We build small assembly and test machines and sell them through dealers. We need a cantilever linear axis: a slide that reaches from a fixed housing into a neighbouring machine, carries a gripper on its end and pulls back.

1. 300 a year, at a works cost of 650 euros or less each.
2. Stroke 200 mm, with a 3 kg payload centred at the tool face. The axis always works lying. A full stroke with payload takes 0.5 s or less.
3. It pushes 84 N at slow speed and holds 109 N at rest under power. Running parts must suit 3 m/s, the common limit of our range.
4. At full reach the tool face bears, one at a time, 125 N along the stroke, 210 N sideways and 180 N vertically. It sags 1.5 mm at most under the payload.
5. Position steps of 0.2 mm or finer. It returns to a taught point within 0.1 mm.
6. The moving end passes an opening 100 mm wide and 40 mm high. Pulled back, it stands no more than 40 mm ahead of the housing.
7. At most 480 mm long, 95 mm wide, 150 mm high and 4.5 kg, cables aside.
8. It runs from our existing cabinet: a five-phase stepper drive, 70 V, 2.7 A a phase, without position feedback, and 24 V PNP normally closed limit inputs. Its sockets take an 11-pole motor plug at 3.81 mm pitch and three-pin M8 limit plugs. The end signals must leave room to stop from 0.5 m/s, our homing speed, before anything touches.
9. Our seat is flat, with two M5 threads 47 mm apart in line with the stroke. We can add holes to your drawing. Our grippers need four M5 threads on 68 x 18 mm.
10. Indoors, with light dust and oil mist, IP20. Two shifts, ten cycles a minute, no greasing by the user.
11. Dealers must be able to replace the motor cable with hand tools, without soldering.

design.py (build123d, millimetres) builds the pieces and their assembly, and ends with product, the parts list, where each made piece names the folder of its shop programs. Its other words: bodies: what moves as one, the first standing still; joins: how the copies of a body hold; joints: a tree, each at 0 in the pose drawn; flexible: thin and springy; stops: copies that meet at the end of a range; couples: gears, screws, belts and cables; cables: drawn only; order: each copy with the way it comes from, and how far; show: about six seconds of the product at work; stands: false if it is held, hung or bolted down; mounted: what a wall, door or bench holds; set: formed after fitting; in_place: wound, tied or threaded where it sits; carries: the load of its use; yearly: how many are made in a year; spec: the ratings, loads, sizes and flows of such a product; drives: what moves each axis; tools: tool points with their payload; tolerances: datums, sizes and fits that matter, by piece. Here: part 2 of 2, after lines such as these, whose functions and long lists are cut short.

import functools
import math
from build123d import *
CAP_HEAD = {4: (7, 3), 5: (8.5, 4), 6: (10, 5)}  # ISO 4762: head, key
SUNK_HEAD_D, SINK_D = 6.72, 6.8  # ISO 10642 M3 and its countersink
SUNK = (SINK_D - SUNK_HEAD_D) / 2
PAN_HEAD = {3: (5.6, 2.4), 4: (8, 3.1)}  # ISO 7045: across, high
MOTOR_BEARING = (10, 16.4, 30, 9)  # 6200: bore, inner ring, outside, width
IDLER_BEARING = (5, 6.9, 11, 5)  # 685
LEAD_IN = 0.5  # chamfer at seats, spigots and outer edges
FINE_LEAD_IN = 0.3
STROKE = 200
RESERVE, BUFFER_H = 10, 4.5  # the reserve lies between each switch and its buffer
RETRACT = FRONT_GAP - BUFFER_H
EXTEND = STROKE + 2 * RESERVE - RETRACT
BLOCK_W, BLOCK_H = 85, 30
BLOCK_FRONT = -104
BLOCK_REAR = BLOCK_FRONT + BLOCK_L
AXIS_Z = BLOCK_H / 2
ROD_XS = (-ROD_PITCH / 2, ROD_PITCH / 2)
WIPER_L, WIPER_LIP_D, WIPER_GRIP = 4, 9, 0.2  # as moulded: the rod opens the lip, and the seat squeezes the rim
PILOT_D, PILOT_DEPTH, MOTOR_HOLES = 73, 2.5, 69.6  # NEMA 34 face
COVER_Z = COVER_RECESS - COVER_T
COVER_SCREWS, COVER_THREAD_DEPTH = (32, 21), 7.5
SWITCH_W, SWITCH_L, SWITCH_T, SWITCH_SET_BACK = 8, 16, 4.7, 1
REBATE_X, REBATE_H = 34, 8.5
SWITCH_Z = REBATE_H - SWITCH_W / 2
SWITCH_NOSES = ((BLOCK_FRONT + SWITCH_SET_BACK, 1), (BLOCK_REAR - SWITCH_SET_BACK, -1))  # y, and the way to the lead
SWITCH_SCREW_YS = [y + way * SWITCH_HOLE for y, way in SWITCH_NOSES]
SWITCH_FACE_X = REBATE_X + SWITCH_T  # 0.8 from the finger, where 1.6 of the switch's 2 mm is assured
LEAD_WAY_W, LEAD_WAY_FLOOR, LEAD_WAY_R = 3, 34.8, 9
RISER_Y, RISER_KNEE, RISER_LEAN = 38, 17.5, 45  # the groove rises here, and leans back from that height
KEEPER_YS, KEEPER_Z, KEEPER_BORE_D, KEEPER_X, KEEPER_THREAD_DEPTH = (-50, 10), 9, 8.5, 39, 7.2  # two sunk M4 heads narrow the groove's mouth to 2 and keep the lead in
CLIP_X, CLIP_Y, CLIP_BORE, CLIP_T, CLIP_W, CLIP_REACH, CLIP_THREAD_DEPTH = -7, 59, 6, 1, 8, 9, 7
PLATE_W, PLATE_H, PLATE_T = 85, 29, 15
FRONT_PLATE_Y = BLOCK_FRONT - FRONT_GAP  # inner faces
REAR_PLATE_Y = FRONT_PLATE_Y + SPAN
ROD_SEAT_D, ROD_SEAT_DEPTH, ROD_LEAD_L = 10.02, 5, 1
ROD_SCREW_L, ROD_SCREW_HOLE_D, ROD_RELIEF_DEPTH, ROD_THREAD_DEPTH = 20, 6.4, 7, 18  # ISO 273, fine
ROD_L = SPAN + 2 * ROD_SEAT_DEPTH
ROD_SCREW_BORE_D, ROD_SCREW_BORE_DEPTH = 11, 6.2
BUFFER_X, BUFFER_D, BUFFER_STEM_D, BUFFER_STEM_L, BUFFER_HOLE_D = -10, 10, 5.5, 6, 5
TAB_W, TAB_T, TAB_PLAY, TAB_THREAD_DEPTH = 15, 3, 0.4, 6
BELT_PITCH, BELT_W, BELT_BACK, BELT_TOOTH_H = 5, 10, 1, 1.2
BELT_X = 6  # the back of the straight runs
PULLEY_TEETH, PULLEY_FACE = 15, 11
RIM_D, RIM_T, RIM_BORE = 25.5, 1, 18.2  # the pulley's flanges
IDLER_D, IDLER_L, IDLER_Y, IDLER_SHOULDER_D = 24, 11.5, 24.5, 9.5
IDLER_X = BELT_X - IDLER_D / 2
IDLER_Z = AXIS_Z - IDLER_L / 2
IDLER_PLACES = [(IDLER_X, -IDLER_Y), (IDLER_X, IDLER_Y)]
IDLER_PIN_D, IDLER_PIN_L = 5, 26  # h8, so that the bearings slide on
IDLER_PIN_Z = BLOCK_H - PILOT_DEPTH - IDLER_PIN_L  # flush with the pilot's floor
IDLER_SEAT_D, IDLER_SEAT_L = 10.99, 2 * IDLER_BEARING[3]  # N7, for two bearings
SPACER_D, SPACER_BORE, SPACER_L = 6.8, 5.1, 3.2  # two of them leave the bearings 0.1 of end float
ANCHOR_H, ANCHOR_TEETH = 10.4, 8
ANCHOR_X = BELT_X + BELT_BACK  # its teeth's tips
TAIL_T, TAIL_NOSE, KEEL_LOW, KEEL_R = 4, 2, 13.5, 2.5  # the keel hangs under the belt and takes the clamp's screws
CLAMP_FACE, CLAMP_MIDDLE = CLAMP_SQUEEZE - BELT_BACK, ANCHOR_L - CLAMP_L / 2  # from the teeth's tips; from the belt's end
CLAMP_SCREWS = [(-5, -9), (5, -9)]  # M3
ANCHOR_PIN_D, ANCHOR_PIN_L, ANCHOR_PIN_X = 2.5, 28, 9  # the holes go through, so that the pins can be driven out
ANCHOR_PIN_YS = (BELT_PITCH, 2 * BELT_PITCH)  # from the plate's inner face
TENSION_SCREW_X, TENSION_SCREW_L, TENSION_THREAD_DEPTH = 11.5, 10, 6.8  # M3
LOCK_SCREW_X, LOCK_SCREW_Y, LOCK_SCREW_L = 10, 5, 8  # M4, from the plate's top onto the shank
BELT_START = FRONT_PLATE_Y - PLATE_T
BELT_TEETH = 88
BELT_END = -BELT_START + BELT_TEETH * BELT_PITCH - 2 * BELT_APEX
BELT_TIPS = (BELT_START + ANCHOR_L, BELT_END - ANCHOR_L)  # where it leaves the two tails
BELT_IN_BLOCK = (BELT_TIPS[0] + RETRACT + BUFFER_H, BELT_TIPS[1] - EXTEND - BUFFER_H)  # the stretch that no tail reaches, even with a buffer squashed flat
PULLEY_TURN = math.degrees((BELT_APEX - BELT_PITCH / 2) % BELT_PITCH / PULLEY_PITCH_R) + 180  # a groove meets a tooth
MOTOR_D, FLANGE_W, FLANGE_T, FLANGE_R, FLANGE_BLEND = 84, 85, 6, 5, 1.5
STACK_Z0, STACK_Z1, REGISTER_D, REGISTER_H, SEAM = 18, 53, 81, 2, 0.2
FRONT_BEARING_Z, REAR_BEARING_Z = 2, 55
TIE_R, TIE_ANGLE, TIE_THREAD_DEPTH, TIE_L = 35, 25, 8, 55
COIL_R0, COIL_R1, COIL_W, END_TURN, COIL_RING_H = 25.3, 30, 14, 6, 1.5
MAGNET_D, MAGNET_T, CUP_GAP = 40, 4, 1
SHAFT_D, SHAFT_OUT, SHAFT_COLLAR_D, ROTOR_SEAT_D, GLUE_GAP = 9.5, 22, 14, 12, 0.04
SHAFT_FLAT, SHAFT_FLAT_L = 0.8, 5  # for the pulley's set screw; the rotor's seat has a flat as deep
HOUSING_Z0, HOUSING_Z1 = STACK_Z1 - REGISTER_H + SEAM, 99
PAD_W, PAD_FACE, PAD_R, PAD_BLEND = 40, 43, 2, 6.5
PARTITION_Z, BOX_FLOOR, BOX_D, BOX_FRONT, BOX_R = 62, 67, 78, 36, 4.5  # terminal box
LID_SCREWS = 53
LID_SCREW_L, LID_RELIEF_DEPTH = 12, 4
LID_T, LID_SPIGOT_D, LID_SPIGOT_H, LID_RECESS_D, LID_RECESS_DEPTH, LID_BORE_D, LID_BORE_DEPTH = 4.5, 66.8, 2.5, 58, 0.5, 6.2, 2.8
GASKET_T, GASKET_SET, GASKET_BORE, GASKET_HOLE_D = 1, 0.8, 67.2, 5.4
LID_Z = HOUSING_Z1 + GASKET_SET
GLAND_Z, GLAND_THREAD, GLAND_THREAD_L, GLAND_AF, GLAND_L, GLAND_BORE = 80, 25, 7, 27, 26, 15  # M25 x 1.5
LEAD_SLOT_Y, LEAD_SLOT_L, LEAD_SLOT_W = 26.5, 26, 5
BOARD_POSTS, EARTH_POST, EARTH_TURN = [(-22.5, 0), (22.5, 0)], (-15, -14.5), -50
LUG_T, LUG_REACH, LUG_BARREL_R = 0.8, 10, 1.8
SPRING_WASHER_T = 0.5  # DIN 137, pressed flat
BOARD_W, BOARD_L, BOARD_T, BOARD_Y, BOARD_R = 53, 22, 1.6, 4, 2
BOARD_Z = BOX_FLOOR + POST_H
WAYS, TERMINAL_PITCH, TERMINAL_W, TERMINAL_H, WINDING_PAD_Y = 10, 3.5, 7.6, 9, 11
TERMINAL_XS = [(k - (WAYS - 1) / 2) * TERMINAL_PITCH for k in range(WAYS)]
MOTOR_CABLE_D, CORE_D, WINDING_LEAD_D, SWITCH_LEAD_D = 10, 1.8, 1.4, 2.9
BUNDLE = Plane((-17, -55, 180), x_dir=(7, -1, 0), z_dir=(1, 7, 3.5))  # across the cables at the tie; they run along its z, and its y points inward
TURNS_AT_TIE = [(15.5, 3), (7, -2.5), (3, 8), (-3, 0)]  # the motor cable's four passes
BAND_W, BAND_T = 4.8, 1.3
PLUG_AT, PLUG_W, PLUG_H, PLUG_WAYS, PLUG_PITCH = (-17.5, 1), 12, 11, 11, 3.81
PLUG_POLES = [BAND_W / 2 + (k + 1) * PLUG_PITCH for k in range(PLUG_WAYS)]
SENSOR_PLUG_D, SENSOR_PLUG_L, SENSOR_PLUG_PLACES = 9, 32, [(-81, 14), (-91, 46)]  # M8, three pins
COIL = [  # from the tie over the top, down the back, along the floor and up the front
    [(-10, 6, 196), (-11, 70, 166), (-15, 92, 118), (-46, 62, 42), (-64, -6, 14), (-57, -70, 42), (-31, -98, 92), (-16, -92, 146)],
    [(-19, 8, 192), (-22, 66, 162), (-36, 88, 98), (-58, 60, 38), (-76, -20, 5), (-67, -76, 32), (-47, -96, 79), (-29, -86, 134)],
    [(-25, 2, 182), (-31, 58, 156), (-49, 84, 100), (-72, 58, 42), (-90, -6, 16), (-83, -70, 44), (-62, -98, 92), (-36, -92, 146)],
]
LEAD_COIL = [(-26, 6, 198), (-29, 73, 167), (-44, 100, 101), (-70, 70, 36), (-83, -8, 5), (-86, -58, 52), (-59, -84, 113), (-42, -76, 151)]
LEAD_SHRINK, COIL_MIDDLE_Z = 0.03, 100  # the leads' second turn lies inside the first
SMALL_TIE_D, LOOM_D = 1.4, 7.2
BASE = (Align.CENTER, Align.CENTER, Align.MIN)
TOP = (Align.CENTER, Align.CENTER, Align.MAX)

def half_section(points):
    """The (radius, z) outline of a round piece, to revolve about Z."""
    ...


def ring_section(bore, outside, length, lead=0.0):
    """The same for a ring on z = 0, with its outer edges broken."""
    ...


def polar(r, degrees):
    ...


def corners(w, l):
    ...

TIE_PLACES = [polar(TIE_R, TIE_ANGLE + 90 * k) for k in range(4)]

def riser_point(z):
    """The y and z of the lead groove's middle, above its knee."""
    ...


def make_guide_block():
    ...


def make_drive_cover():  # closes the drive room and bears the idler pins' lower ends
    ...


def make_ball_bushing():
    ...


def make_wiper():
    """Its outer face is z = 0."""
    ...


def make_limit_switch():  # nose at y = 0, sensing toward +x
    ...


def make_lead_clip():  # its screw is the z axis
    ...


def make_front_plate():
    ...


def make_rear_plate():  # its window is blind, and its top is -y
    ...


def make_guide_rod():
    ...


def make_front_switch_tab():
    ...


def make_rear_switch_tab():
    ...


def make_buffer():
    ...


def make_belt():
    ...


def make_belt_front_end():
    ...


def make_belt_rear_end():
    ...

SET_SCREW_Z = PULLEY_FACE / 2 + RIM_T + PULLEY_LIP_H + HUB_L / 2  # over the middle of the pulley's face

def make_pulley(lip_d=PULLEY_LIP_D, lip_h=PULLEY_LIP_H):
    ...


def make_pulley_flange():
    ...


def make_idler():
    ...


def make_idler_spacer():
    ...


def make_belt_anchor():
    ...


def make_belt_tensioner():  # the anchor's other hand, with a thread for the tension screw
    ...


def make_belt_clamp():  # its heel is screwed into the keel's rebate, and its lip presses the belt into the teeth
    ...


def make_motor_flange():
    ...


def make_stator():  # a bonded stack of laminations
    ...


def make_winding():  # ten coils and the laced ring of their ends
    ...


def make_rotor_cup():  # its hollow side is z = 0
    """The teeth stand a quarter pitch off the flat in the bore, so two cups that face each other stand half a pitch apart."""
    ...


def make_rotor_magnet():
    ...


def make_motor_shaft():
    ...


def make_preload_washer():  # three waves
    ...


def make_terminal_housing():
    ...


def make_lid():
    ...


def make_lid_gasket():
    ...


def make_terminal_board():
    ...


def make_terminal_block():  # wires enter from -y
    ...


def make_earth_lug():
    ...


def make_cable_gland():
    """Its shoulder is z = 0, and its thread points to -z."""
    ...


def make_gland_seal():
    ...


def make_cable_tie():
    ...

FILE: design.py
def make_motor_plug():
    """The poles lie along z. Wires enter from +x, and the screws look toward -y."""
    length = PLUG_POLES[-1] + PLUG_PITCH - BAND_W / 2
    with BuildPart() as plug:
        Cylinder(MOTOR_CABLE_D / 2, BAND_W + 0.4)
        with Locations((0, 0, BAND_W / 2 + 0.2)):
            Box(PLUG_W, PLUG_H, length, align=BASE)
        with Locations(*[Plane((3, -PLUG_H / 2, z), z_dir=(0, -1, 0)) for z in PLUG_POLES]):
            Hole(1.4, 2)
        with Locations(*[Plane((PLUG_W / 2, 0, z), z_dir=(1, 0, 0)) for z in PLUG_POLES]):
            Hole(1.2, 4)
        with Locations(*[(-PLUG_W / 2, 0, z) for z in PLUG_POLES]):
            Box(8, 2.4, 1.4, mode=Mode.SUBTRACT)
    return plug.part


def make_sensor_plug():  # its lead enters at z = 0
    R, L = SENSOR_PLUG_D / 2, SENSOR_PLUG_L
    with BuildPart() as plug:
        revolve(half_section([(0, 0), (2.5, 0), (R, 10), (R, L - 6), (4, L - 6), (4, L), (3, L), (3, L - 5), (0, L - 5)]), Axis.Z)
        with Locations(*[(*polar(1.7, a), L - 5) for a in (0, 90, 180)]):
            Cylinder(0.5, 4, align=BASE)
    return plug.part


# ---- Standard parts


def key_socket(across, z, depth):
    with BuildSketch(Plane.XY.offset(z)) as socket:
        RegularPolygon(across / 2, 6, major_radius=False)
    extrude(socket.sketch, -depth, mode=Mode.SUBTRACT)


def make_cap_screw(d, length):
    head, key = CAP_HEAD[d]
    with BuildPart() as screw:
        Cylinder(head / 2, d, align=BASE)
        Cylinder(d / 2, length, align=TOP)
        ends = screw.edges().filter_by(GeomType.CIRCLE).group_by(Axis.Z)
        chamfer(ends[0] + ends[-1], d / 10)
        key_socket(key, d, 0.55 * d)
    return screw.part


def make_sunk_screw(length):
    r, R = 1.5, SUNK_HEAD_D / 2
    with BuildPart() as screw:
        revolve(half_section([(0, 0), (R, 0), (r, r - R), (r, 0.3 - length), (r - 0.3, -length), (0, -length)]), Axis.Z)
        key_socket(2, 0, 1.3)
    return screw.part


def make_pan_screw(d, length):
    head, high = PAN_HEAD[d]
    with BuildPart() as screw:
        Cylinder(head / 2, high, align=BASE)
        fillet(screw.edges().group_by(Axis.Z)[-1], high / 2)
        Cylinder(d / 2, length, align=TOP)
        with Locations((0, 0, high)):
            Box(d, 0.7, 1.4, align=TOP, mode=Mode.SUBTRACT)
            Box(0.7, d, 1.4, align=TOP, mode=Mode.SUBTRACT)
    return screw.part


def make_set_screw(d, length):
    with BuildPart() as screw:
        Cylinder(d / 2, length, align=TOP)
        chamfer(screw.edges().group_by(Axis.Z)[0], 0.12 * d)
        key_socket(d / 2, 0, d / 2)
    return screw.part


def make_ring(bore, outside, length, lead=0.0):
    """Washers and pins."""
    with BuildPart() as ring:
        revolve(ring_section(bore, outside, length, lead), Axis.Z)
    return ring.part


def race(bearing, play=0.0):
    bore, inner, _, width = bearing
    r, groove, z0, z1 = inner / 2 + play, (inner - bore) / 5, width / 3 + play, width * 2 / 3 - play
    return [(r, 0), (r, z0), (r - groove, z0), (r - groove, z1), (r, z1), (r, width)]


def make_inner_ring(bearing):
    bore, _, _, width = bearing
    with BuildPart() as ring:
        revolve(half_section([(bore / 2, 0), *race(bearing), (bore / 2, width)]), Axis.Z)
    return ring.part


def make_outer_ring(bearing):
    _, _, outside, width = bearing
    R, c = outside / 2, FINE_LEAD_IN
    with BuildPart() as ring:
        revolve(half_section([*race(bearing, 0.02), (R - c, width), (R, width - c), (R, c), (R - c, 0)]), Axis.Z)
    return ring.part


def facing(x, y, z, way):
    """A place whose z axis points along way."""
    return Plane((x, y, z), z_dir=way).location


def on_motor(x, y, z, turn=0):
    return Location((x, y, BLOCK_H + z), (0, 0, turn))


FRONT, REAR, LEFT, RIGHT, UP, DOWN = (0, -1, 0), (0, 1, 0), (-1, 0, 0), (1, 0, 0), (0, 0, 1), (0, 0, -1)


def on_belt(y):
    """A place on the land of the belt's straight run: x along the belt, y up, z out of its toothed side."""
    return Plane((ANCHOR_X, y, AXIS_Z), x_dir=REAR, z_dir=RIGHT).location


if __name__ == "__main__":
    front_plate = Location((0, FRONT_PLATE_Y, AXIS_Z), (90, 0, 0))
    rear_plate = Location((0, REAR_PLATE_Y, AXIS_Z), (-90, 0, 0))
    plates = (front_plate, rear_plate)
    block_ends = ((BLOCK_FRONT, 1), (BLOCK_REAR, -1))
    pulley_place = Location((0, 0, AXIS_Z), (0, 0, PULLEY_TURN))
    clamp_places = [on_belt(BELT_START + CLAMP_MIDDLE), on_belt(BELT_END - CLAMP_MIDDLE)]
    clip_place = Location((CLIP_X, CLIP_Y - CLIP_REACH, BLOCK_H))
    tab_places = [Plane((PLATE_W / 2 - TAB_T, y, AXIS_Z), x_dir=REAR, z_dir=RIGHT).location for y in (FRONT_PLATE_Y - PLATE_T / 2, REAR_PLATE_Y + PLATE_T / 2)]
    idler_bearings = [Location((x, y, z)) for x, y in IDLER_PLACES for z in (IDLER_Z, IDLER_Z + IDLER_BEARING[3])]
    motor_bearings = [on_motor(0, 0, z) for z in (FRONT_BEARING_Z, REAR_BEARING_Z)]
    rotor_middle = (STACK_Z0 + STACK_Z1) / 2
    gland_place = Location((0, -PAD_FACE, BLOCK_H + GLAND_Z), (90, 0, 0))

    clamp, rod, bushing, wiper, switch, buffer = make_belt_clamp(), make_guide_rod(), make_ball_bushing(), make_wiper(), make_limit_switch(), make_buffer()
    idler, spacer, pulley_flange, cup = make_idler(), make_idler_spacer(), make_pulley_flange(), make_rotor_cup()
    motor_inner, motor_outer = make_inner_ring(MOTOR_BEARING), make_outer_ring(MOTOR_BEARING)
    idler_inner, idler_outer, sensor_plug = make_inner_ring(IDLER_BEARING), make_outer_ring(IDLER_BEARING), make_sensor_plug()
    idler_pin, anchor_pin, motor_washer = make_ring(0, IDLER_PIN_D, IDLER_PIN_L, LEAD_IN), make_ring(1.5, ANCHOR_PIN_D, ANCHOR_PIN_L, FINE_LEAD_IN), make_ring(5.3, 10, SPRING_WASHER_T)
    rod_screw, motor_screw, tie_screw = make_cap_screw(6, ROD_SCREW_L), make_cap_screw(5, 14), make_cap_screw(4, TIE_L)
    cover_screw, sunk_screw, clamp_screw = make_sunk_screw(12), make_sunk_screw(8), make_sunk_screw(6)
    pan_screw, lid_screw, keeper_screw = make_pan_screw(3, 8), make_pan_screw(3, LID_SCREW_L), make_pan_screw(4, 6)

    assembly = Compound(children=[
        Location() * make_guide_block(),  # Guide block-1
        *[facing(x, y + way * WIPER_L, AXIS_Z, (0, way, 0)) * bushing for y, way in block_ends for x in ROD_XS],  # Ball bushing
        *[facing(x, y, AXIS_Z, (0, way, 0)) * wiper for y, way in block_ends for x in ROD_XS],  # Wiper
        *[Location((REBATE_X, y, SWITCH_Z), (90 - 90 * way, 0, 0)) * switch for y, way in SWITCH_NOSES],  # Limit switch
        *[facing(SWITCH_FACE_X - SUNK, y, SWITCH_Z, RIGHT) * sunk_screw for y in SWITCH_SCREW_YS],  # Switch screw
        *[facing(KEEPER_X, y, KEEPER_Z, RIGHT) * keeper_screw for y in KEEPER_YS],  # Keeper screw
        clip_place * make_lead_clip(),  # Lead clip-1
        clip_place * Location((0, 0, 2 * CLIP_T)) * pan_screw,  # Clip screw-1
        Location((0, 0, COVER_Z)) * make_drive_cover(),  # Drive cover-1
        *[facing(x, y, COVER_Z + SUNK, DOWN) * cover_screw for x, y in corners(*COVER_SCREWS)],  # Cover screw
        *[Location((x, y, IDLER_PIN_Z)) * idler_pin for x, y in IDLER_PLACES],  # Idler pin
        *[Location((x, y, z)) * spacer for z in (IDLER_Z - SPACER_L, IDLER_Z + IDLER_SEAT_L) for x, y in IDLER_PLACES],  # Idler spacer
        *[Location((x, y, IDLER_Z)) * idler for x, y in IDLER_PLACES],  # Idler
        *[place * idler_inner for place in idler_bearings],  # Idler bearing inner ring
        *[place * idler_outer for place in idler_bearings],  # Idler bearing outer ring
        *[Location((x, FRONT_PLATE_Y - ROD_SEAT_DEPTH, AXIS_Z), (-90, 0, 0)) * rod for x in ROD_XS],  # Guide rod
        front_plate * make_front_plate(),  # Front plate-1
        rear_plate * make_rear_plate(),  # Rear plate-1
        *[place * Location((x, 0, PLATE_T - ROD_SCREW_BORE_DEPTH)) * rod_screw for place in plates for x in ROD_XS],  # Rod screw
        *[place * facing(BUFFER_X, 0, 0, DOWN) * buffer for place in plates],  # Buffer
        tab_places[0] * make_front_switch_tab(),  # Front switch tab-1
        tab_places[1] * make_rear_switch_tab(),  # Rear switch tab-1
        *[place * Location((0, 0, TAB_T - SUNK)) * sunk_screw for place in tab_places],  # Tab screw
        Location((0, 0, AXIS_Z)) * make_belt(),  # Belt-1
        Location((0, 0, AXIS_Z)) * make_belt_front_end(),  # Belt front end-1
        Location((0, 0, AXIS_Z)) * make_belt_rear_end(),  # Belt rear end-1
        on_belt(BELT_START) * make_belt_anchor(),  # Belt anchor-1
        *[facing(ANCHOR_PIN_X, FRONT_PLATE_Y - y, AXIS_Z + PLATE_H / 2 - LEAD_IN, DOWN) * anchor_pin for y in ANCHOR_PIN_YS],  # Anchor pin
        on_belt(BELT_END) * make_belt_tensioner(),  # Belt tensioner-1
        *[place * clamp for place in clamp_places],  # Belt clamp
        *[place * Location((x, y, TAIL_T - SUNK)) * clamp_screw for place in clamp_places for x, y in CLAMP_SCREWS],  # Clamp screw
        rear_plate * Location((TENSION_SCREW_X, 0, PLATE_T - SUNK)) * make_sunk_screw(TENSION_SCREW_L),  # Tension screw-1
        Location((LOCK_SCREW_X, REAR_PLATE_Y + LOCK_SCREW_Y, AXIS_Z + ANCHOR_H / 2 + LOCK_SCREW_L)) * make_set_screw(4, LOCK_SCREW_L),  # Lock screw-1
        pulley_place * make_pulley(),  # Pulley-1
        *[pulley_place * Location((0, 0, z)) * pulley_flange for z in (-PULLEY_FACE / 2 - RIM_T, PULLEY_FACE / 2)],  # Pulley flange
        pulley_place * facing(SHAFT_D / 2 - SHAFT_FLAT + 4, 0, SET_SCREW_Z, RIGHT) * make_set_screw(3, 4),  # Pulley set screw-1
        on_motor(0, 0, 0) * make_motor_flange(),  # Motor flange-1
        *[on_motor(x, y, FLANGE_T) * motor_washer for x, y in corners(MOTOR_HOLES, MOTOR_HOLES)],  # Motor washer
        *[on_motor(x, y, FLANGE_T + SPRING_WASHER_T) * motor_screw for x, y in corners(MOTOR_HOLES, MOTOR_HOLES)],  # Motor screw
        on_motor(0, 0, STACK_Z0) * make_stator(),  # Stator-1
        on_motor(0, 0, STACK_Z0) * make_winding(),  # Stator winding-1
        on_motor(0, 0, 0, PULLEY_TURN) * make_motor_shaft(),  # Motor shaft-1
        on_motor(0, 0, rotor_middle - CUP_GAP / 2, PULLEY_TURN) * Rotation(180, 0, 0) * cup,  # Rotor cup-1
        on_motor(0, 0, rotor_middle + CUP_GAP / 2, PULLEY_TURN) * cup,  # Rotor cup-2
        on_motor(0, 0, rotor_middle - MAGNET_T / 2) * make_rotor_magnet(),  # Rotor magnet-1
        *[place * motor_inner for place in motor_bearings],  # Motor bearing inner ring
        *[place * motor_outer for place in motor_bearings],  # Motor bearing outer ring
        on_motor(0, 0, REAR_BEARING_Z + MOTOR_BEARING[3]) * make_preload_washer(),  # Preload washer-1
        on_motor(0, 0, 0) * make_terminal_housing(),  # Terminal housing-1
        *[on_motor(x, y, BOX_FLOOR) * tie_screw for x, y in TIE_PLACES],  # Tie screw
        on_motor(0, 0, BOARD_Z) * make_terminal_board(),  # Terminal board-1
        on_motor(0, 0, BOARD_Z + BOARD_T) * make_terminal_block(),  # Terminal block-1
        *[on_motor(x, y, BOARD_Z + BOARD_T) * pan_screw for x, y in BOARD_POSTS],  # Board screw
        on_motor(*EARTH_POST, BOARD_Z, EARTH_TURN) * make_earth_lug(),  # Earth lug-1
        on_motor(*EARTH_POST, BOARD_Z + LUG_T) * make_ring(3.2, 7, SPRING_WASHER_T),  # Earth washer-1
        on_motor(*EARTH_POST, BOARD_Z + LUG_T + SPRING_WASHER_T) * pan_screw,  # Earth screw-1
        on_motor(0, 0, HOUSING_Z1 - (GASKET_T - GASKET_SET) / 2) * make_lid_gasket(),  # Lid gasket-1
        on_motor(0, 0, LID_Z) * make_lid(),  # Lid-1
        *[on_motor(x, y, LID_Z + LID_T - LID_BORE_DEPTH) * lid_screw for x, y in corners(LID_SCREWS, LID_SCREWS)],  # Lid screw
        gland_place * make_cable_gland(),  # Cable gland-1
        gland_place * Location((0, 0, GLAND_L / 2 - 1)) * make_gland_seal(),  # Gland seal-1
        BUNDLE.location * make_cable_tie(),  # Cable tie-1
        BUNDLE.location * Location((*PLUG_AT, 0)) * make_motor_plug(),  # Motor plug-1
        *[facing(x, y, SENSOR_PLUG_D / 2, REAR) * sensor_plug for x, y in SENSOR_PLUG_PLACES],  # Sensor plug
    ])


def copies(name, *numbers):
    return [f"{name}-{n}" for n in numbers]


def put(names, way, travel):
    return {"put": names, "from": way, "travel": travel}


def at_tie(x, y, z=0):
    return tuple(BUNDLE.from_local_coords((x, y, z)))


def lead_turn(shrink, lane=0):
    return [(x + lane, y * (1 - shrink), z - shrink * (z - COIL_MIDDLE_Z)) for x, y, z in LEAD_COIL]


def way_through(points, k):
    """A cable's direction at one of its points."""
    before, here, after = (Vector(p) for p in points[k - 1:k + 2])
    return (here - before).normalized() + (after - here).normalized()


def cable(d, finish, *points):
    """A cable on the block through the points. A point given as (place, direction) keeps that direction; the others follow their neighbours."""
    places = [Vector(p[0] if len(p) == 2 else p) for p in points]
    ways = [Vector(p[1]) if len(p) == 2 else way_through(places, k) for k, p in enumerate(points)]
    return {"d": d, "finish": finish, "through": [["block", list(p), list(w.normalized())] for p, w in zip(places, ways)]}


ALONG_TIE = tuple(BUNDLE.z_dir)
JACKET_END = Vector(0, -BOX_FRONT + 3, BLOCK_H + GLAND_Z)


def motor_cable():
    points = [(JACKET_END, FRONT), ((0, -PAD_FACE - GLAND_L, JACKET_END.Z), FRONT), ((2, -101, 142), UP)]
    for across, turn in zip(TURNS_AT_TIE, [*COIL, []]):
        points += [(at_tie(*across), ALONG_TIE), *turn]
    return cable(MOTOR_CABLE_D, "#c4ccd2 plastic", *points)


def box_cores():
    """From the jacket's end to the ten terminals and the earth lug."""
    z = BLOCK_H + BOARD_Z
    cores = [cable(CORE_D, "black plastic", (JACKET_END + (x / 5, 0, (-1) ** k), REAR), ((x, -TERMINAL_W / 2 - 1, z + BOARD_T + TERMINAL_H / 3), REAR), ((x, 0, z + BOARD_T + TERMINAL_H / 3), REAR))
             for k, x in enumerate(TERMINAL_XS)]
    out = Vector(*polar(1, EARTH_TURN))
    lug = Vector(*EARTH_POST, z + LUG_BARREL_R)
    return [*cores, cable(CORE_D, "#9acd32 plastic", (JACKET_END + (-1, 0, -3), REAR), (lug + out * LUG_REACH, -out), (lug + out * (LUG_REACH - 4), -out))]


def plug_cores():
    """From the jacket's other end to the poles of the motor plug."""
    x, y = TURNS_AT_TIE[-1]
    mouth, inward = PLUG_AT[0] + PLUG_W / 2, -BUNDLE.x_dir
    return [cable(CORE_D, "black plastic", (at_tie(x - 2 + k * 0.4, y + (k % 3 - 1) * CORE_D), ALONG_TIE), (at_tie(mouth + 6.5 + k * 0.4, PLUG_AT[1] + (k % 3 - 1) * CORE_D, max(z - 7, 0.1)), ALONG_TIE),
                  (at_tie(mouth, PLUG_AT[1], z), inward), (at_tie(mouth - 4, PLUG_AT[1], z), inward)) for k, z in enumerate(PLUG_POLES)]


def winding_leads():
    """From the winding's ring up through the slot, and down into the board's pads."""
    z = BLOCK_H + BOARD_Z + BOARD_T
    ring = BLOCK_H + STACK_Z1 + END_TURN + COIL_RING_H
    return [cable(WINDING_LEAD_D, "#c0281e plastic", ((0.6 * x, LEAD_SLOT_Y, ring), UP), ((0.6 * x, LEAD_SLOT_Y, z + 2), UP),
                  ((0.8 * x, (LEAD_SLOT_Y + WINDING_PAD_Y) / 2, z + 10), (x / 25, -1, 0)), ((x, WINDING_PAD_Y, z + 2), DOWN), ((x, WINDING_PAD_Y, z), DOWN)) for x in TERMINAL_XS]


def switch_lead(n):
    """From a switch up the groove in the block's side, through the clip, twice round the coil, to its plug. In the riser the front lead lies over the rear one."""
    (nose, way), r, deep = SWITCH_NOSES[n], LEAD_WAY_R, REBATE_X + SWITCH_T / 2
    along, lean, lane = (0, way, 0), (0, *polar(1, 90 - RISER_LEAN)), way * SWITCH_LEAD_D / 2
    x, y, z = deep + (way > 0) * (SWITCH_LEAD_D + 0.1), CLIP_Y + lane, BLOCK_H + CLIP_T + CLIP_BORE / 2
    kept = [((deep, KEEPER_YS[-1] + KEEPER_BORE_D / 2, SWITCH_Z), along)] if way > 0 else []
    groove = [((deep, nose + way * SWITCH_L, SWITCH_Z), along), *kept, ((x, RISER_Y - way * r, SWITCH_Z), along), ((x, RISER_Y, SWITCH_Z + r), UP),
              ((x, *riser_point(RISER_KNEE + r / 3)), lean), ((x, *riser_point(BLOCK_H + 1)), lean), ((x - 13, y, z + 7), LEFT),
              ((CLIP_X + CLIP_W, y, z), LEFT), ((CLIP_X - CLIP_W, y, z), LEFT), (-35 + lane, y + 26, z + 16)]
    inner, outer = lead_turn(LEAD_SHRINK, lane), lead_turn(0, lane)
    plug = (*SENSOR_PLUG_PLACES[n], SENSOR_PLUG_D / 2)
    return cable(SWITCH_LEAD_D, "#2a2c30 plastic", *groove, *outer[2::-1], (at_tie(-10, lane - 1.5), -BUNDLE.z_dir), *outer[:3:-1], *inner[3::-1], (at_tie(-10, lane + 4.5), -BUNDLE.z_dir), *inner[:4:-1], (plug, REAR))


def small_ties():
    """Three small cable ties round the switch leads and two round the motor cable, each a loop of cord"""
    loom = [*lead_turn(LEAD_SHRINK / 2), BUNDLE.origin]
    ties = []
    for points, k, d in [*((loom, k, LOOM_D) for k in (5, 6, 7)), (COIL[0], 2, MOTOR_CABLE_D), (COIL[1], 3, MOTOR_CABLE_D)]:
        across = Plane(points[k], z_dir=way_through(points, k))
        ties.append(cable(SMALL_TIE_D, "black plastic", *[(across.from_local_coords(polar((d + SMALL_TIE_D) / 2, a)), across.y_dir.rotate(Axis((0, 0, 0), across.z_dir), a)) for a in range(0, 361, 60)]))
    return ties


def belt_runs():
    """The belt's two free runs, each a flat row of cords without teeth"""
    d = BELT_BACK + BELT_TOOTH_H
    heights = [AXIS_Z + (BELT_W - d) * (k / 6 - 0.5) for k in range(7)]
    return [{"d": d, "finish": BELT_CREAM, "through": [["block", [BELT_X + d / 2, start, z], way], ["slide", [BELT_X + d / 2, tip, z], way]]}
            for start, tip, way in zip(BELT_IN_BLOCK, BELT_TIPS, (FRONT, REAR)) for z in heights]


def clamped_end(piece, belt_end, n):
    """A belt end is laid in the teeth of its piece and clamped there, outside the plate."""
    return [{"put": [piece]}, put([belt_end], LEFT, 5), put(copies("Belt clamp", n), LEFT, 5), put(copies("Clamp screw", 2 * n - 1, 2 * n), RIGHT, 10)]


BELT, BELT_CREAM = f"open toothed belt 10 T5, polyurethane with high-flex steel cords, {BELT_TEETH * BELT_PITCH} long", "#e6d5a8 plastic"
ALUMINIUM, MOTOR_BLACK = "aluminium 6061-T6", "#22252c paint"
STATOR = "frameless five-phase hybrid stepper motor stator 84 mm, 10 poles, 1.3 Nm, 2.7 A, 0.43 ohm"
ROTOR = "hybrid stepper motor rotor pack 46 mm, 50 teeth"
HOLDING_N, RUNNING_N, FRICTION_N = 109, 84, 12
SEALED_BEARING = "deep groove ball bearing 6200-2RS, 10 x 30 x 9"
GLAND = "EMC cable gland M25 x 1.5, nickel-plated brass, for 9 to 14 mm"

product = {
    "name": "Cantilever linear axis, 200 mm stroke",
    "yearly": 300,
    "pieces": {
        "Guide block": {"folder": "guide_block", "material": ALUMINIUM, "finish": "aluminium"},
        "Drive cover": {"folder": "drive_cover", "material": ALUMINIUM, "finish": "aluminium"},
        "Front plate": {"folder": "front_plate", "material": ALUMINIUM, "finish": "aluminium"},
        "Rear plate": {"folder": "rear_plate", "material": ALUMINIUM, "finish": "aluminium"},
        "Guide rod": {"folder": "guide_rod", "material": "bearing steel 100Cr6", "finish": "steel"},
        "Front switch tab": {"folder": "front_switch_tab", "material": "structural steel S355", "finish": "zinc steel"},
        "Rear switch tab": {"folder": "rear_switch_tab", "material": "structural steel S355", "finish": "zinc steel"},
        "Belt anchor": {"folder": "belt_anchor", "material": "brass C360", "finish": "brass"},
        "Belt tensioner": {"folder": "belt_tensioner", "material": "brass C360", "finish": "brass"},
        "Belt clamp": {"folder": "belt_clamp", "material": "free-cutting steel 11SMnPb30", "finish": "blackened steel"},
        "Pulley": {"folder": "pulley", "material": "mild steel S235", "finish": "blackened steel", "set": True},  # not free-cutting steel, which splits when staked
        "Pulley flange": {"folder": "pulley_flange", "material": "galvanised steel DX51D", "finish": "zinc steel"},
        "Idler": {"folder": "idler", "material": ALUMINIUM, "finish": "aluminium"},
        "Idler spacer": {"folder": "idler_spacer", "material": "brass C360", "finish": "brass"},
        "Motor flange": {"folder": "motor_flange", "material": ALUMINIUM, "finish": MOTOR_BLACK},
        "Terminal housing": {"folder": "terminal_housing", "material": ALUMINIUM, "finish": MOTOR_BLACK},
        "Lid": {"folder": "lid", "material": ALUMINIUM, "finish": MOTOR_BLACK},
        "Lid gasket": {"folder": "lid_gasket", "material": "rubber NBR", "finish": "black rubber"},
        "Motor shaft": {"folder": "motor_shaft", "material": "stainless steel 303", "finish": "stainless steel"},
        "Terminal board": {"folder": "terminal_board", "material": "FR4", "finish": "green plastic"},
        "Ball bushing": {"bought": "linear ball bushing KH1026-PP, 10 x 17 x 26", "material": "steel", "finish": "steel", "grams": 15},
        "Wiper": {"bought": "NBR wiper seal 10 x 19 x 4", "material": "rubber NBR", "finish": "black rubber", "grams": 2},
        "Buffer": {"bought": "push-in rubber buffer 10 x 4.5, SBR", "material": "rubber", "finish": "black rubber", "grams": 0.5},
        "Limit switch": {"bought": "inductive limit switch 8 x 16 x 4.7, 24 V PNP normally closed, 2 mm, with lead", "material": "acetal (POM)", "finish": "black plastic", "grams": 2},
        "Lead clip": {"bought": "nylon P-clip 6, for M3", "material": "PA6", "finish": "black plastic", "grams": 0.4},
        "Belt": {"bought": BELT, "material": "TPU", "finish": BELT_CREAM, "grams": 3},
        "Belt front end": {"bought": BELT, "material": "TPU", "finish": BELT_CREAM, "grams": 0.9},
        "Belt rear end": {"bought": BELT, "material": "TPU", "finish": BELT_CREAM, "grams": 0.9},
        "Stator": {"bought": STATOR, "material": "steel", "finish": MOTOR_BLACK, "grams": 780},
        "Stator winding": {"bought": STATOR, "material": "copper", "finish": "copper", "grams": 130},
        "Rotor cup": {"bought": ROTOR, "material": "steel", "finish": "steel", "grams": 180},
        "Rotor magnet": {"bought": ROTOR, "material": "steel", "finish": "nickel", "grams": 34},
        "Motor bearing inner ring": {"bought": SEALED_BEARING, "material": "steel", "finish": "steel", "grams": 8},
        "Motor bearing outer ring": {"bought": SEALED_BEARING, "material": "steel", "finish": "steel", "grams": 24},
        "Idler bearing inner ring": {"bought": "BEARING 685"},
        "Idler bearing outer ring": {"bought": "BEARING 685"},
        "Preload washer": {"bought": "wave spring washer 24 x 29.5 for a 6200 bearing, 2.5 free", "material": "spring steel", "finish": "blackened steel", "grams": 0.6, "flexible": True},
        "Terminal block": {"bought": "screw terminal block, 10 ways, 3.5 pitch, 17 A 200 V", "material": "PA6", "finish": "#58b368 plastic", "grams": 6},
        "Earth lug": {"bought": "crimp ring terminal M3, 1 mm2", "material": "copper", "finish": "tin", "grams": 0.5},
        "Cable gland": {"bought": GLAND, "material": "brass", "finish": "nickel", "grams": 55,
                        "threads": [{"male": True, "d": GLAND_THREAD, "pitch": 1.5, "from": [0, 0, 0], "to": [0, 0, -GLAND_THREAD_L]}]},
        "Gland seal": {"bought": GLAND, "material": "rubber NBR", "finish": "black rubber", "grams": 2},
        "Cable tie": {"bought": "cable tie 4.8 x 200", "material": "PA6", "finish": "black plastic", "grams": 1},
        "Motor plug": {"bought": "keyed terminal plug, 11 ways, 3.81 pitch, 8 A 160 V", "material": "PA6", "finish": "#7fd98f plastic", "grams": 9},
        "Sensor plug": {"bought": "keyed M8 plug, 3 pins, 4 A 60 V", "material": "PA6", "finish": "black plastic", "grams": 4},
        "Idler pin": {"bought": "parallel pin ISO 2338 5 h8 x 26", "material": "steel", "finish": "steel", "grams": 4},
        "Anchor pin": {"bought": "spring pin ISO 8752 2.5 x 28", "material": "spring steel", "finish": "steel", "grams": 0.6},
        "Rod screw": {"bought": "ISO4762 M6x20", "finish": "blackened steel"},
        "Motor screw": {"bought": "ISO4762 M5x14", "finish": "blackened steel"},
        "Motor washer": {"bought": "DIN137 M5"},
        "Tie screw": {"bought": "ISO4762 M4x55"},
        "Switch screw": {"bought": "ISO10642 M3x8"},
        "Cover screw": {"bought": "ISO10642 M3x12"},
        "Tab screw": {"bought": "ISO10642 M3x8"},
        "Board screw": {"bought": "ISO7045 M3x8"},
        "Earth washer": {"bought": "DIN137 M3"},
        "Earth screw": {"bought": "ISO7045 M3x8"},
        "Lid screw": {"bought": "ISO7045 M3x12"},
        "Keeper screw": {"bought": "ISO7045 M4x6"},
        "Clip screw": {"bought": "ISO7045 M3x8"},
        "Clamp screw": {"bought": "ISO10642 M3x6"},
        "Tension screw": {"bought": "ISO10642 M3x10"},
        "Lock screw": {"bought": "ISO4026 M4x8"},
        "Pulley set screw": {"bought": "ISO4026 M3x4"},
    },
    "bodies": {
        "block": ["Guide block-1"],
        "slide": [*copies("Guide rod", 1, 2), "Front plate-1", "Rear plate-1", *copies("Rod screw", 1, 2, 3, 4), *copies("Buffer", 1, 2), "Front switch tab-1", "Rear switch tab-1",
                  *copies("Tab screw", 1, 2), "Belt front end-1", "Belt rear end-1", "Belt anchor-1", *copies("Anchor pin", 1, 2), "Belt tensioner-1", "Tension screw-1", "Lock screw-1",
                  *copies("Belt clamp", 1, 2), *copies("Clamp screw", 1, 2, 3, 4)],
        "rotor": ["Motor shaft-1", *copies("Rotor cup", 1, 2), "Rotor magnet-1", *copies("Motor bearing inner ring", 1, 2), "Pulley-1", *copies("Pulley flange", 1, 2), "Pulley set screw-1"],
        "front idler": ["Idler-1", *copies("Idler bearing outer ring", 1, 2)],
        "rear idler": ["Idler-2", *copies("Idler bearing outer ring", 3, 4)],
    },

    # All screws but those in the terminal box are set with medium threadlocker, which is not listed as a join
    "joins": [
        *[[name, "Guide block-1", "press"] for name in copies("Ball bushing", 1, 2, 3, 4) + copies("Wiper", 1, 2, 3, 4)],
        ["Buffer-1", "Front plate-1", "press"], ["Buffer-2", "Rear plate-1", "press"],
        *[[name, "Front plate-1", "press"] for name in copies("Anchor pin", 1, 2)],  # spring pins, 2.8 when free, drawn as fitted
        *[[name, "Guide block-1", "press"] for name in copies("Idler pin", 1, 2)],
        *[[f"Idler bearing outer ring-{n}", f"Idler-{(n + 1) // 2}", "press"] for n in (1, 2, 3, 4)],
        *[[name, "Motor shaft-1", "press"] for name in copies("Motor bearing inner ring", 1, 2)],  # ground to k5, drawn at the nominal size
        *[[name, "Motor shaft-1", "glue"] for name in ("Pulley-1", *copies("Rotor cup", 1, 2))],
        *[["Pulley-1", name, "stake"] for name in copies("Pulley flange", 1, 2)],
        ["Terminal block-1", "Terminal board-1", "solder"],
        ["Cable tie-1", "Motor plug-1", "tie"],
    ],
    "joints": [
        {"name": "stroke", "type": "slide", "on": "block", "moves": "slide", "at": [0, BLOCK_FRONT, AXIS_Z], "axis": FRONT, "range": [-RETRACT, EXTEND]},
        {"name": "motor", "type": "hinge", "on": "block", "moves": "rotor", "at": [0, 0, BLOCK_H], "axis": UP},
        {"name": "front idler", "type": "hinge", "on": "block", "moves": "front idler", "at": [IDLER_X, -IDLER_Y, AXIS_Z], "axis": UP},
        {"name": "rear idler", "type": "hinge", "on": "block", "moves": "rear idler", "at": [IDLER_X, IDLER_Y, AXIS_Z], "axis": UP},
    ],
    "stops": [{"joint": "stroke", "at": -RETRACT, "between": ["Buffer-1", "Guide block-1"]}, {"joint": "stroke", "at": EXTEND, "between": ["Buffer-2", "Guide block-1"]}],
    "couples": [
        {"follows": "motor", "drive": "stroke", "ratio": 360 / (PULLEY_TEETH * BELT_PITCH), "between": ["Pulley-1", "Belt anchor-1"], "belt": "Belt-1"},
        {"follows": "front idler", "drive": "motor", "between": ["Idler-1", "Pulley-1"], "belt": "Belt-1", "crossed": True},
        {"follows": "rear idler", "drive": "motor", "between": ["Idler-2", "Pulley-1"], "belt": "Belt-1", "crossed": True},
    ],
    # On the 23.87 mm pulley, 1.3 N m holds 109 N. Running slowly the motor gives about 1.15 N m, of which 0.15 goes in friction: 84 N,
    # or 18 m/s2 with 3 kg. Without a brake the axis works lying.
    # These are the stepper's limits: open loop, a job is planned with a third of them in reserve.
    "drives": [{"joint": "stroke", "by": ["Stator-1", "Rotor cup-1"], "rated": RUNNING_N, "peak": HOLDING_N, "speed": 3000, "brake": False}],
    "tools": [{"on": "Front plate-1", "at": [0, FRONT_PLATE_Y - PLATE_T, AXIS_Z], "payload_kg": 3}],
    # Supply, all from the control cabinet, which holds the fuses and is left out:
    #   motor rail: five-phase chopper drive, 70 V, 2.7 A a phase -> Motor plug (8 A a pole) -> shielded cable 11 x 0.75 mm2 -> gland -> Terminal block -> board -> ten winding leads
    #   earth: eleventh core -> Earth lug on its own screw in the terminal housing; the gland grips the shield
    #   sensor rail: 24 V PELV, 0.2 A -> each Sensor plug (1 plus, 3 minus, 4 signal) -> lead 3 x 0.14 mm2 -> Limit switch -> the controller's limit inputs, normally closed
    #   stop: category 1. The cabinet's stop button has the drive ramp down, and a timed safety relay opens the motor rail's contactor 0.3 s later, so the slide doesn't coast
    #   ends: the controller brakes every move to a halt between the switches, and homes at 0.5 m/s at most, which stops in 7 of the reserve's 10 mm
    #   The axis has no brake, encoder or fan.
    "cables": [motor_cable(), *box_cores(), *plug_cores(), *winding_leads(), switch_lead(0), switch_lead(1), *small_ties(), *belt_runs()],
    "order": [
        {"put": ["Guide block-1"]},
        put(copies("Ball bushing", 1, 2), FRONT, 35), put(copies("Ball bushing", 3, 4), REAR, 35),
        put(copies("Wiper", 1, 2), FRONT, 10), put(copies("Wiper", 3, 4), REAR, 10),
        put(copies("Limit switch", 1, 2), RIGHT, 15), put(copies("Switch screw", 1, 2), RIGHT, 20), put(copies("Keeper screw", 1, 2), RIGHT, 15),
        put(["Lead clip-1"], UP, 10), put(["Clip screw-1"], UP, 15), put(copies("Idler pin", 1, 2), DOWN, 30),
        {"group": "rotor", "steps": [
            {"put": ["Motor shaft-1"]},
            put(["Rotor cup-1", "Rotor magnet-1", "Rotor cup-2"], UP, 55),
            put(["Motor bearing inner ring-1", "Motor bearing outer ring-1"], DOWN, 40),
            put(["Motor bearing inner ring-2", "Motor bearing outer ring-2"], UP, 15)]},
        {"group": "board", "steps": [{"put": ["Terminal board-1"]}, put(["Terminal block-1"], UP, 10)]},
        {"group": "pulley", "steps": [{"put": ["Pulley-1"]}, put(["Pulley flange-1"], DOWN, 10), put(["Pulley flange-2"], UP, 15)]},
        {"group": "motor", "steps": [
            {"put": ["Motor flange-1"]},
            put(["@rotor"], UP, 50), put(["Stator-1", "Stator winding-1"], UP, 60), put(["Preload washer-1"], UP, 10),
            put(["Terminal housing-1"], UP, 25), put(copies("Tie screw", 1, 2, 3, 4), UP, 95),
            put(["@board"], UP, 35), put(copies("Board screw", 1, 2), UP, 40), put(["Earth lug-1"], UP, 35), put(["Earth washer-1"], UP, 35), put(["Earth screw-1"], UP, 40),
            put(["Cable gland-1", "Gland seal-1"], FRONT, 15),
            put(["Lid gasket-1"], UP, 10), put(["Lid-1"], UP, 10), put(copies("Lid screw", 1, 2, 3, 4), UP, 20),
            put(["@pulley"], DOWN, 25), put(["Pulley set screw-1"], [*polar(1, PULLEY_TURN), 0], 10)]},
        put(["@motor"], UP, 30), put(copies("Motor washer", 1, 2, 3, 4), UP, 10), put(copies("Motor screw", 1, 2, 3, 4), UP, 20),
        put(copies("Guide rod", 1, 2), FRONT, ROD_L),
        {"group": "front end", "steps": [{"put": ["Front plate-1"]}, put(["Buffer-1"], REAR, 10), put(["Front switch tab-1"], RIGHT, 10), put(["Tab screw-1"], RIGHT, 15)]},
        {"group": "rear end", "steps": [{"put": ["Rear plate-1"]}, put(["Buffer-2"], FRONT, 10), put(["Rear switch tab-1"], RIGHT, 10), put(["Tab screw-2"], RIGHT, 15)]},
        put(["@front end"], FRONT, 25), put(copies("Rod screw", 1, 2), FRONT, 30),
        put(["@rear end"], REAR, 25), put(copies("Rod screw", 3, 4), REAR, 30),
        *[{"group": f"idler {n}", "steps": [
            {"put": [f"Idler-{n}"]},
            *[put([f"Idler bearing inner ring-{k}", f"Idler bearing outer ring-{k}"], DOWN, 15) for k in (2 * n, 2 * n - 1)]]} for n in (1, 2)],
        # With the block's underside up, each idler slides down its own pin before the belt is there
        put(copies("Idler spacer", 3, 4), DOWN, 25), put(["@idler 1"], DOWN, 25), put(["@idler 2"], DOWN, 25), put(copies("Idler spacer", 1, 2), DOWN, 12),
        # The belt is fed in endwise along the channel while the pulley is turned, and its mesh is seen before the cover goes on. A new belt goes in the same way, with the axis in its machine
        {"put": ["Belt-1"], "in_place": "threaded"},
        put(["Drive cover-1"], DOWN, 12), put(copies("Cover screw", 1, 2, 3, 4), DOWN, 20),
        # Both clamped ends go into their windows from the block's side, where the belt is slack. The tension screw stretches it by 0.1%, to 84 N, and the lock screw keeps that
        {"group": "anchor", "steps": clamped_end("Belt anchor-1", "Belt front end-1", 1)},
        {"put": ["@anchor"], "path": [[0, PLATE_T + 2, 0], [0, 0, -BLOCK_H]]}, put(copies("Anchor pin", 1, 2), UP, 35),
        {"group": "tensioner", "steps": clamped_end("Belt tensioner-1", "Belt rear end-1", 2)},
        {"put": ["@tensioner"], "path": [[0, -PLATE_T, 0], [0, 0, BLOCK_H]]}, put(["Tension screw-1"], REAR, 15), put(["Lock screw-1"], UP, 15),
        put(["Motor plug-1"], LEFT, 20), put(copies("Sensor plug", 1, 2), UP, 20), {"put": ["Cable tie-1"], "in_place": "tied"},
    ],
    "show": [{"move": {"stroke": RESERVE - RETRACT}, "seconds": 0.7}, {"move": {"stroke": EXTEND - RESERVE}, "seconds": 1.8},
             {"move": {"stroke": 80}, "seconds": 1}, {"move": {"stroke": EXTEND - RESERVE}, "seconds": 1}, {"move": {"stroke": 0}, "seconds": 1.6}],
    "tolerances": {"Idler": {"features": [{"at": [0, 0, IDLER_SEAT_L / 2], "size": [-0.013, 0.005]}]}},  # the bearing seat, 11 N7: the outer rings turn under the belt's pull
    "carries": [{"on": ["Front plate-1"], "newtons": 30}],
    "spec": {"grams": 3900,  # an estimate: 1.6 kg of mechanics with this long block, and 2.3 kg for a motor of this frame
             "ip": 20, "volts": 70,
             "mates": [["Front plate-1", "M5"], ["Rear plate-1", "M5"], ["Guide block-1", "M5"]],
             "work": [{"drive": "stroke", "by": "motor", "out": "stroke", "travel": STROKE, "newtons": RUNNING_N, "rated": RUNNING_N + FRICTION_N}],
             "loads": [{"on": "Front plate-1", "newtons": newtons, "way": way} for newtons, way in ((125, REAR), (210, RIGHT), (180, DOWN))]},
    # The machine that the axis is bolted into guards the gaps between plates and block. Its seat is no longer than the block: the slide overhangs it, and sags 1.1 mm with 3 kg at full stroke.
    "stands": False,
    "mounted": ["Guide block-1"],
}
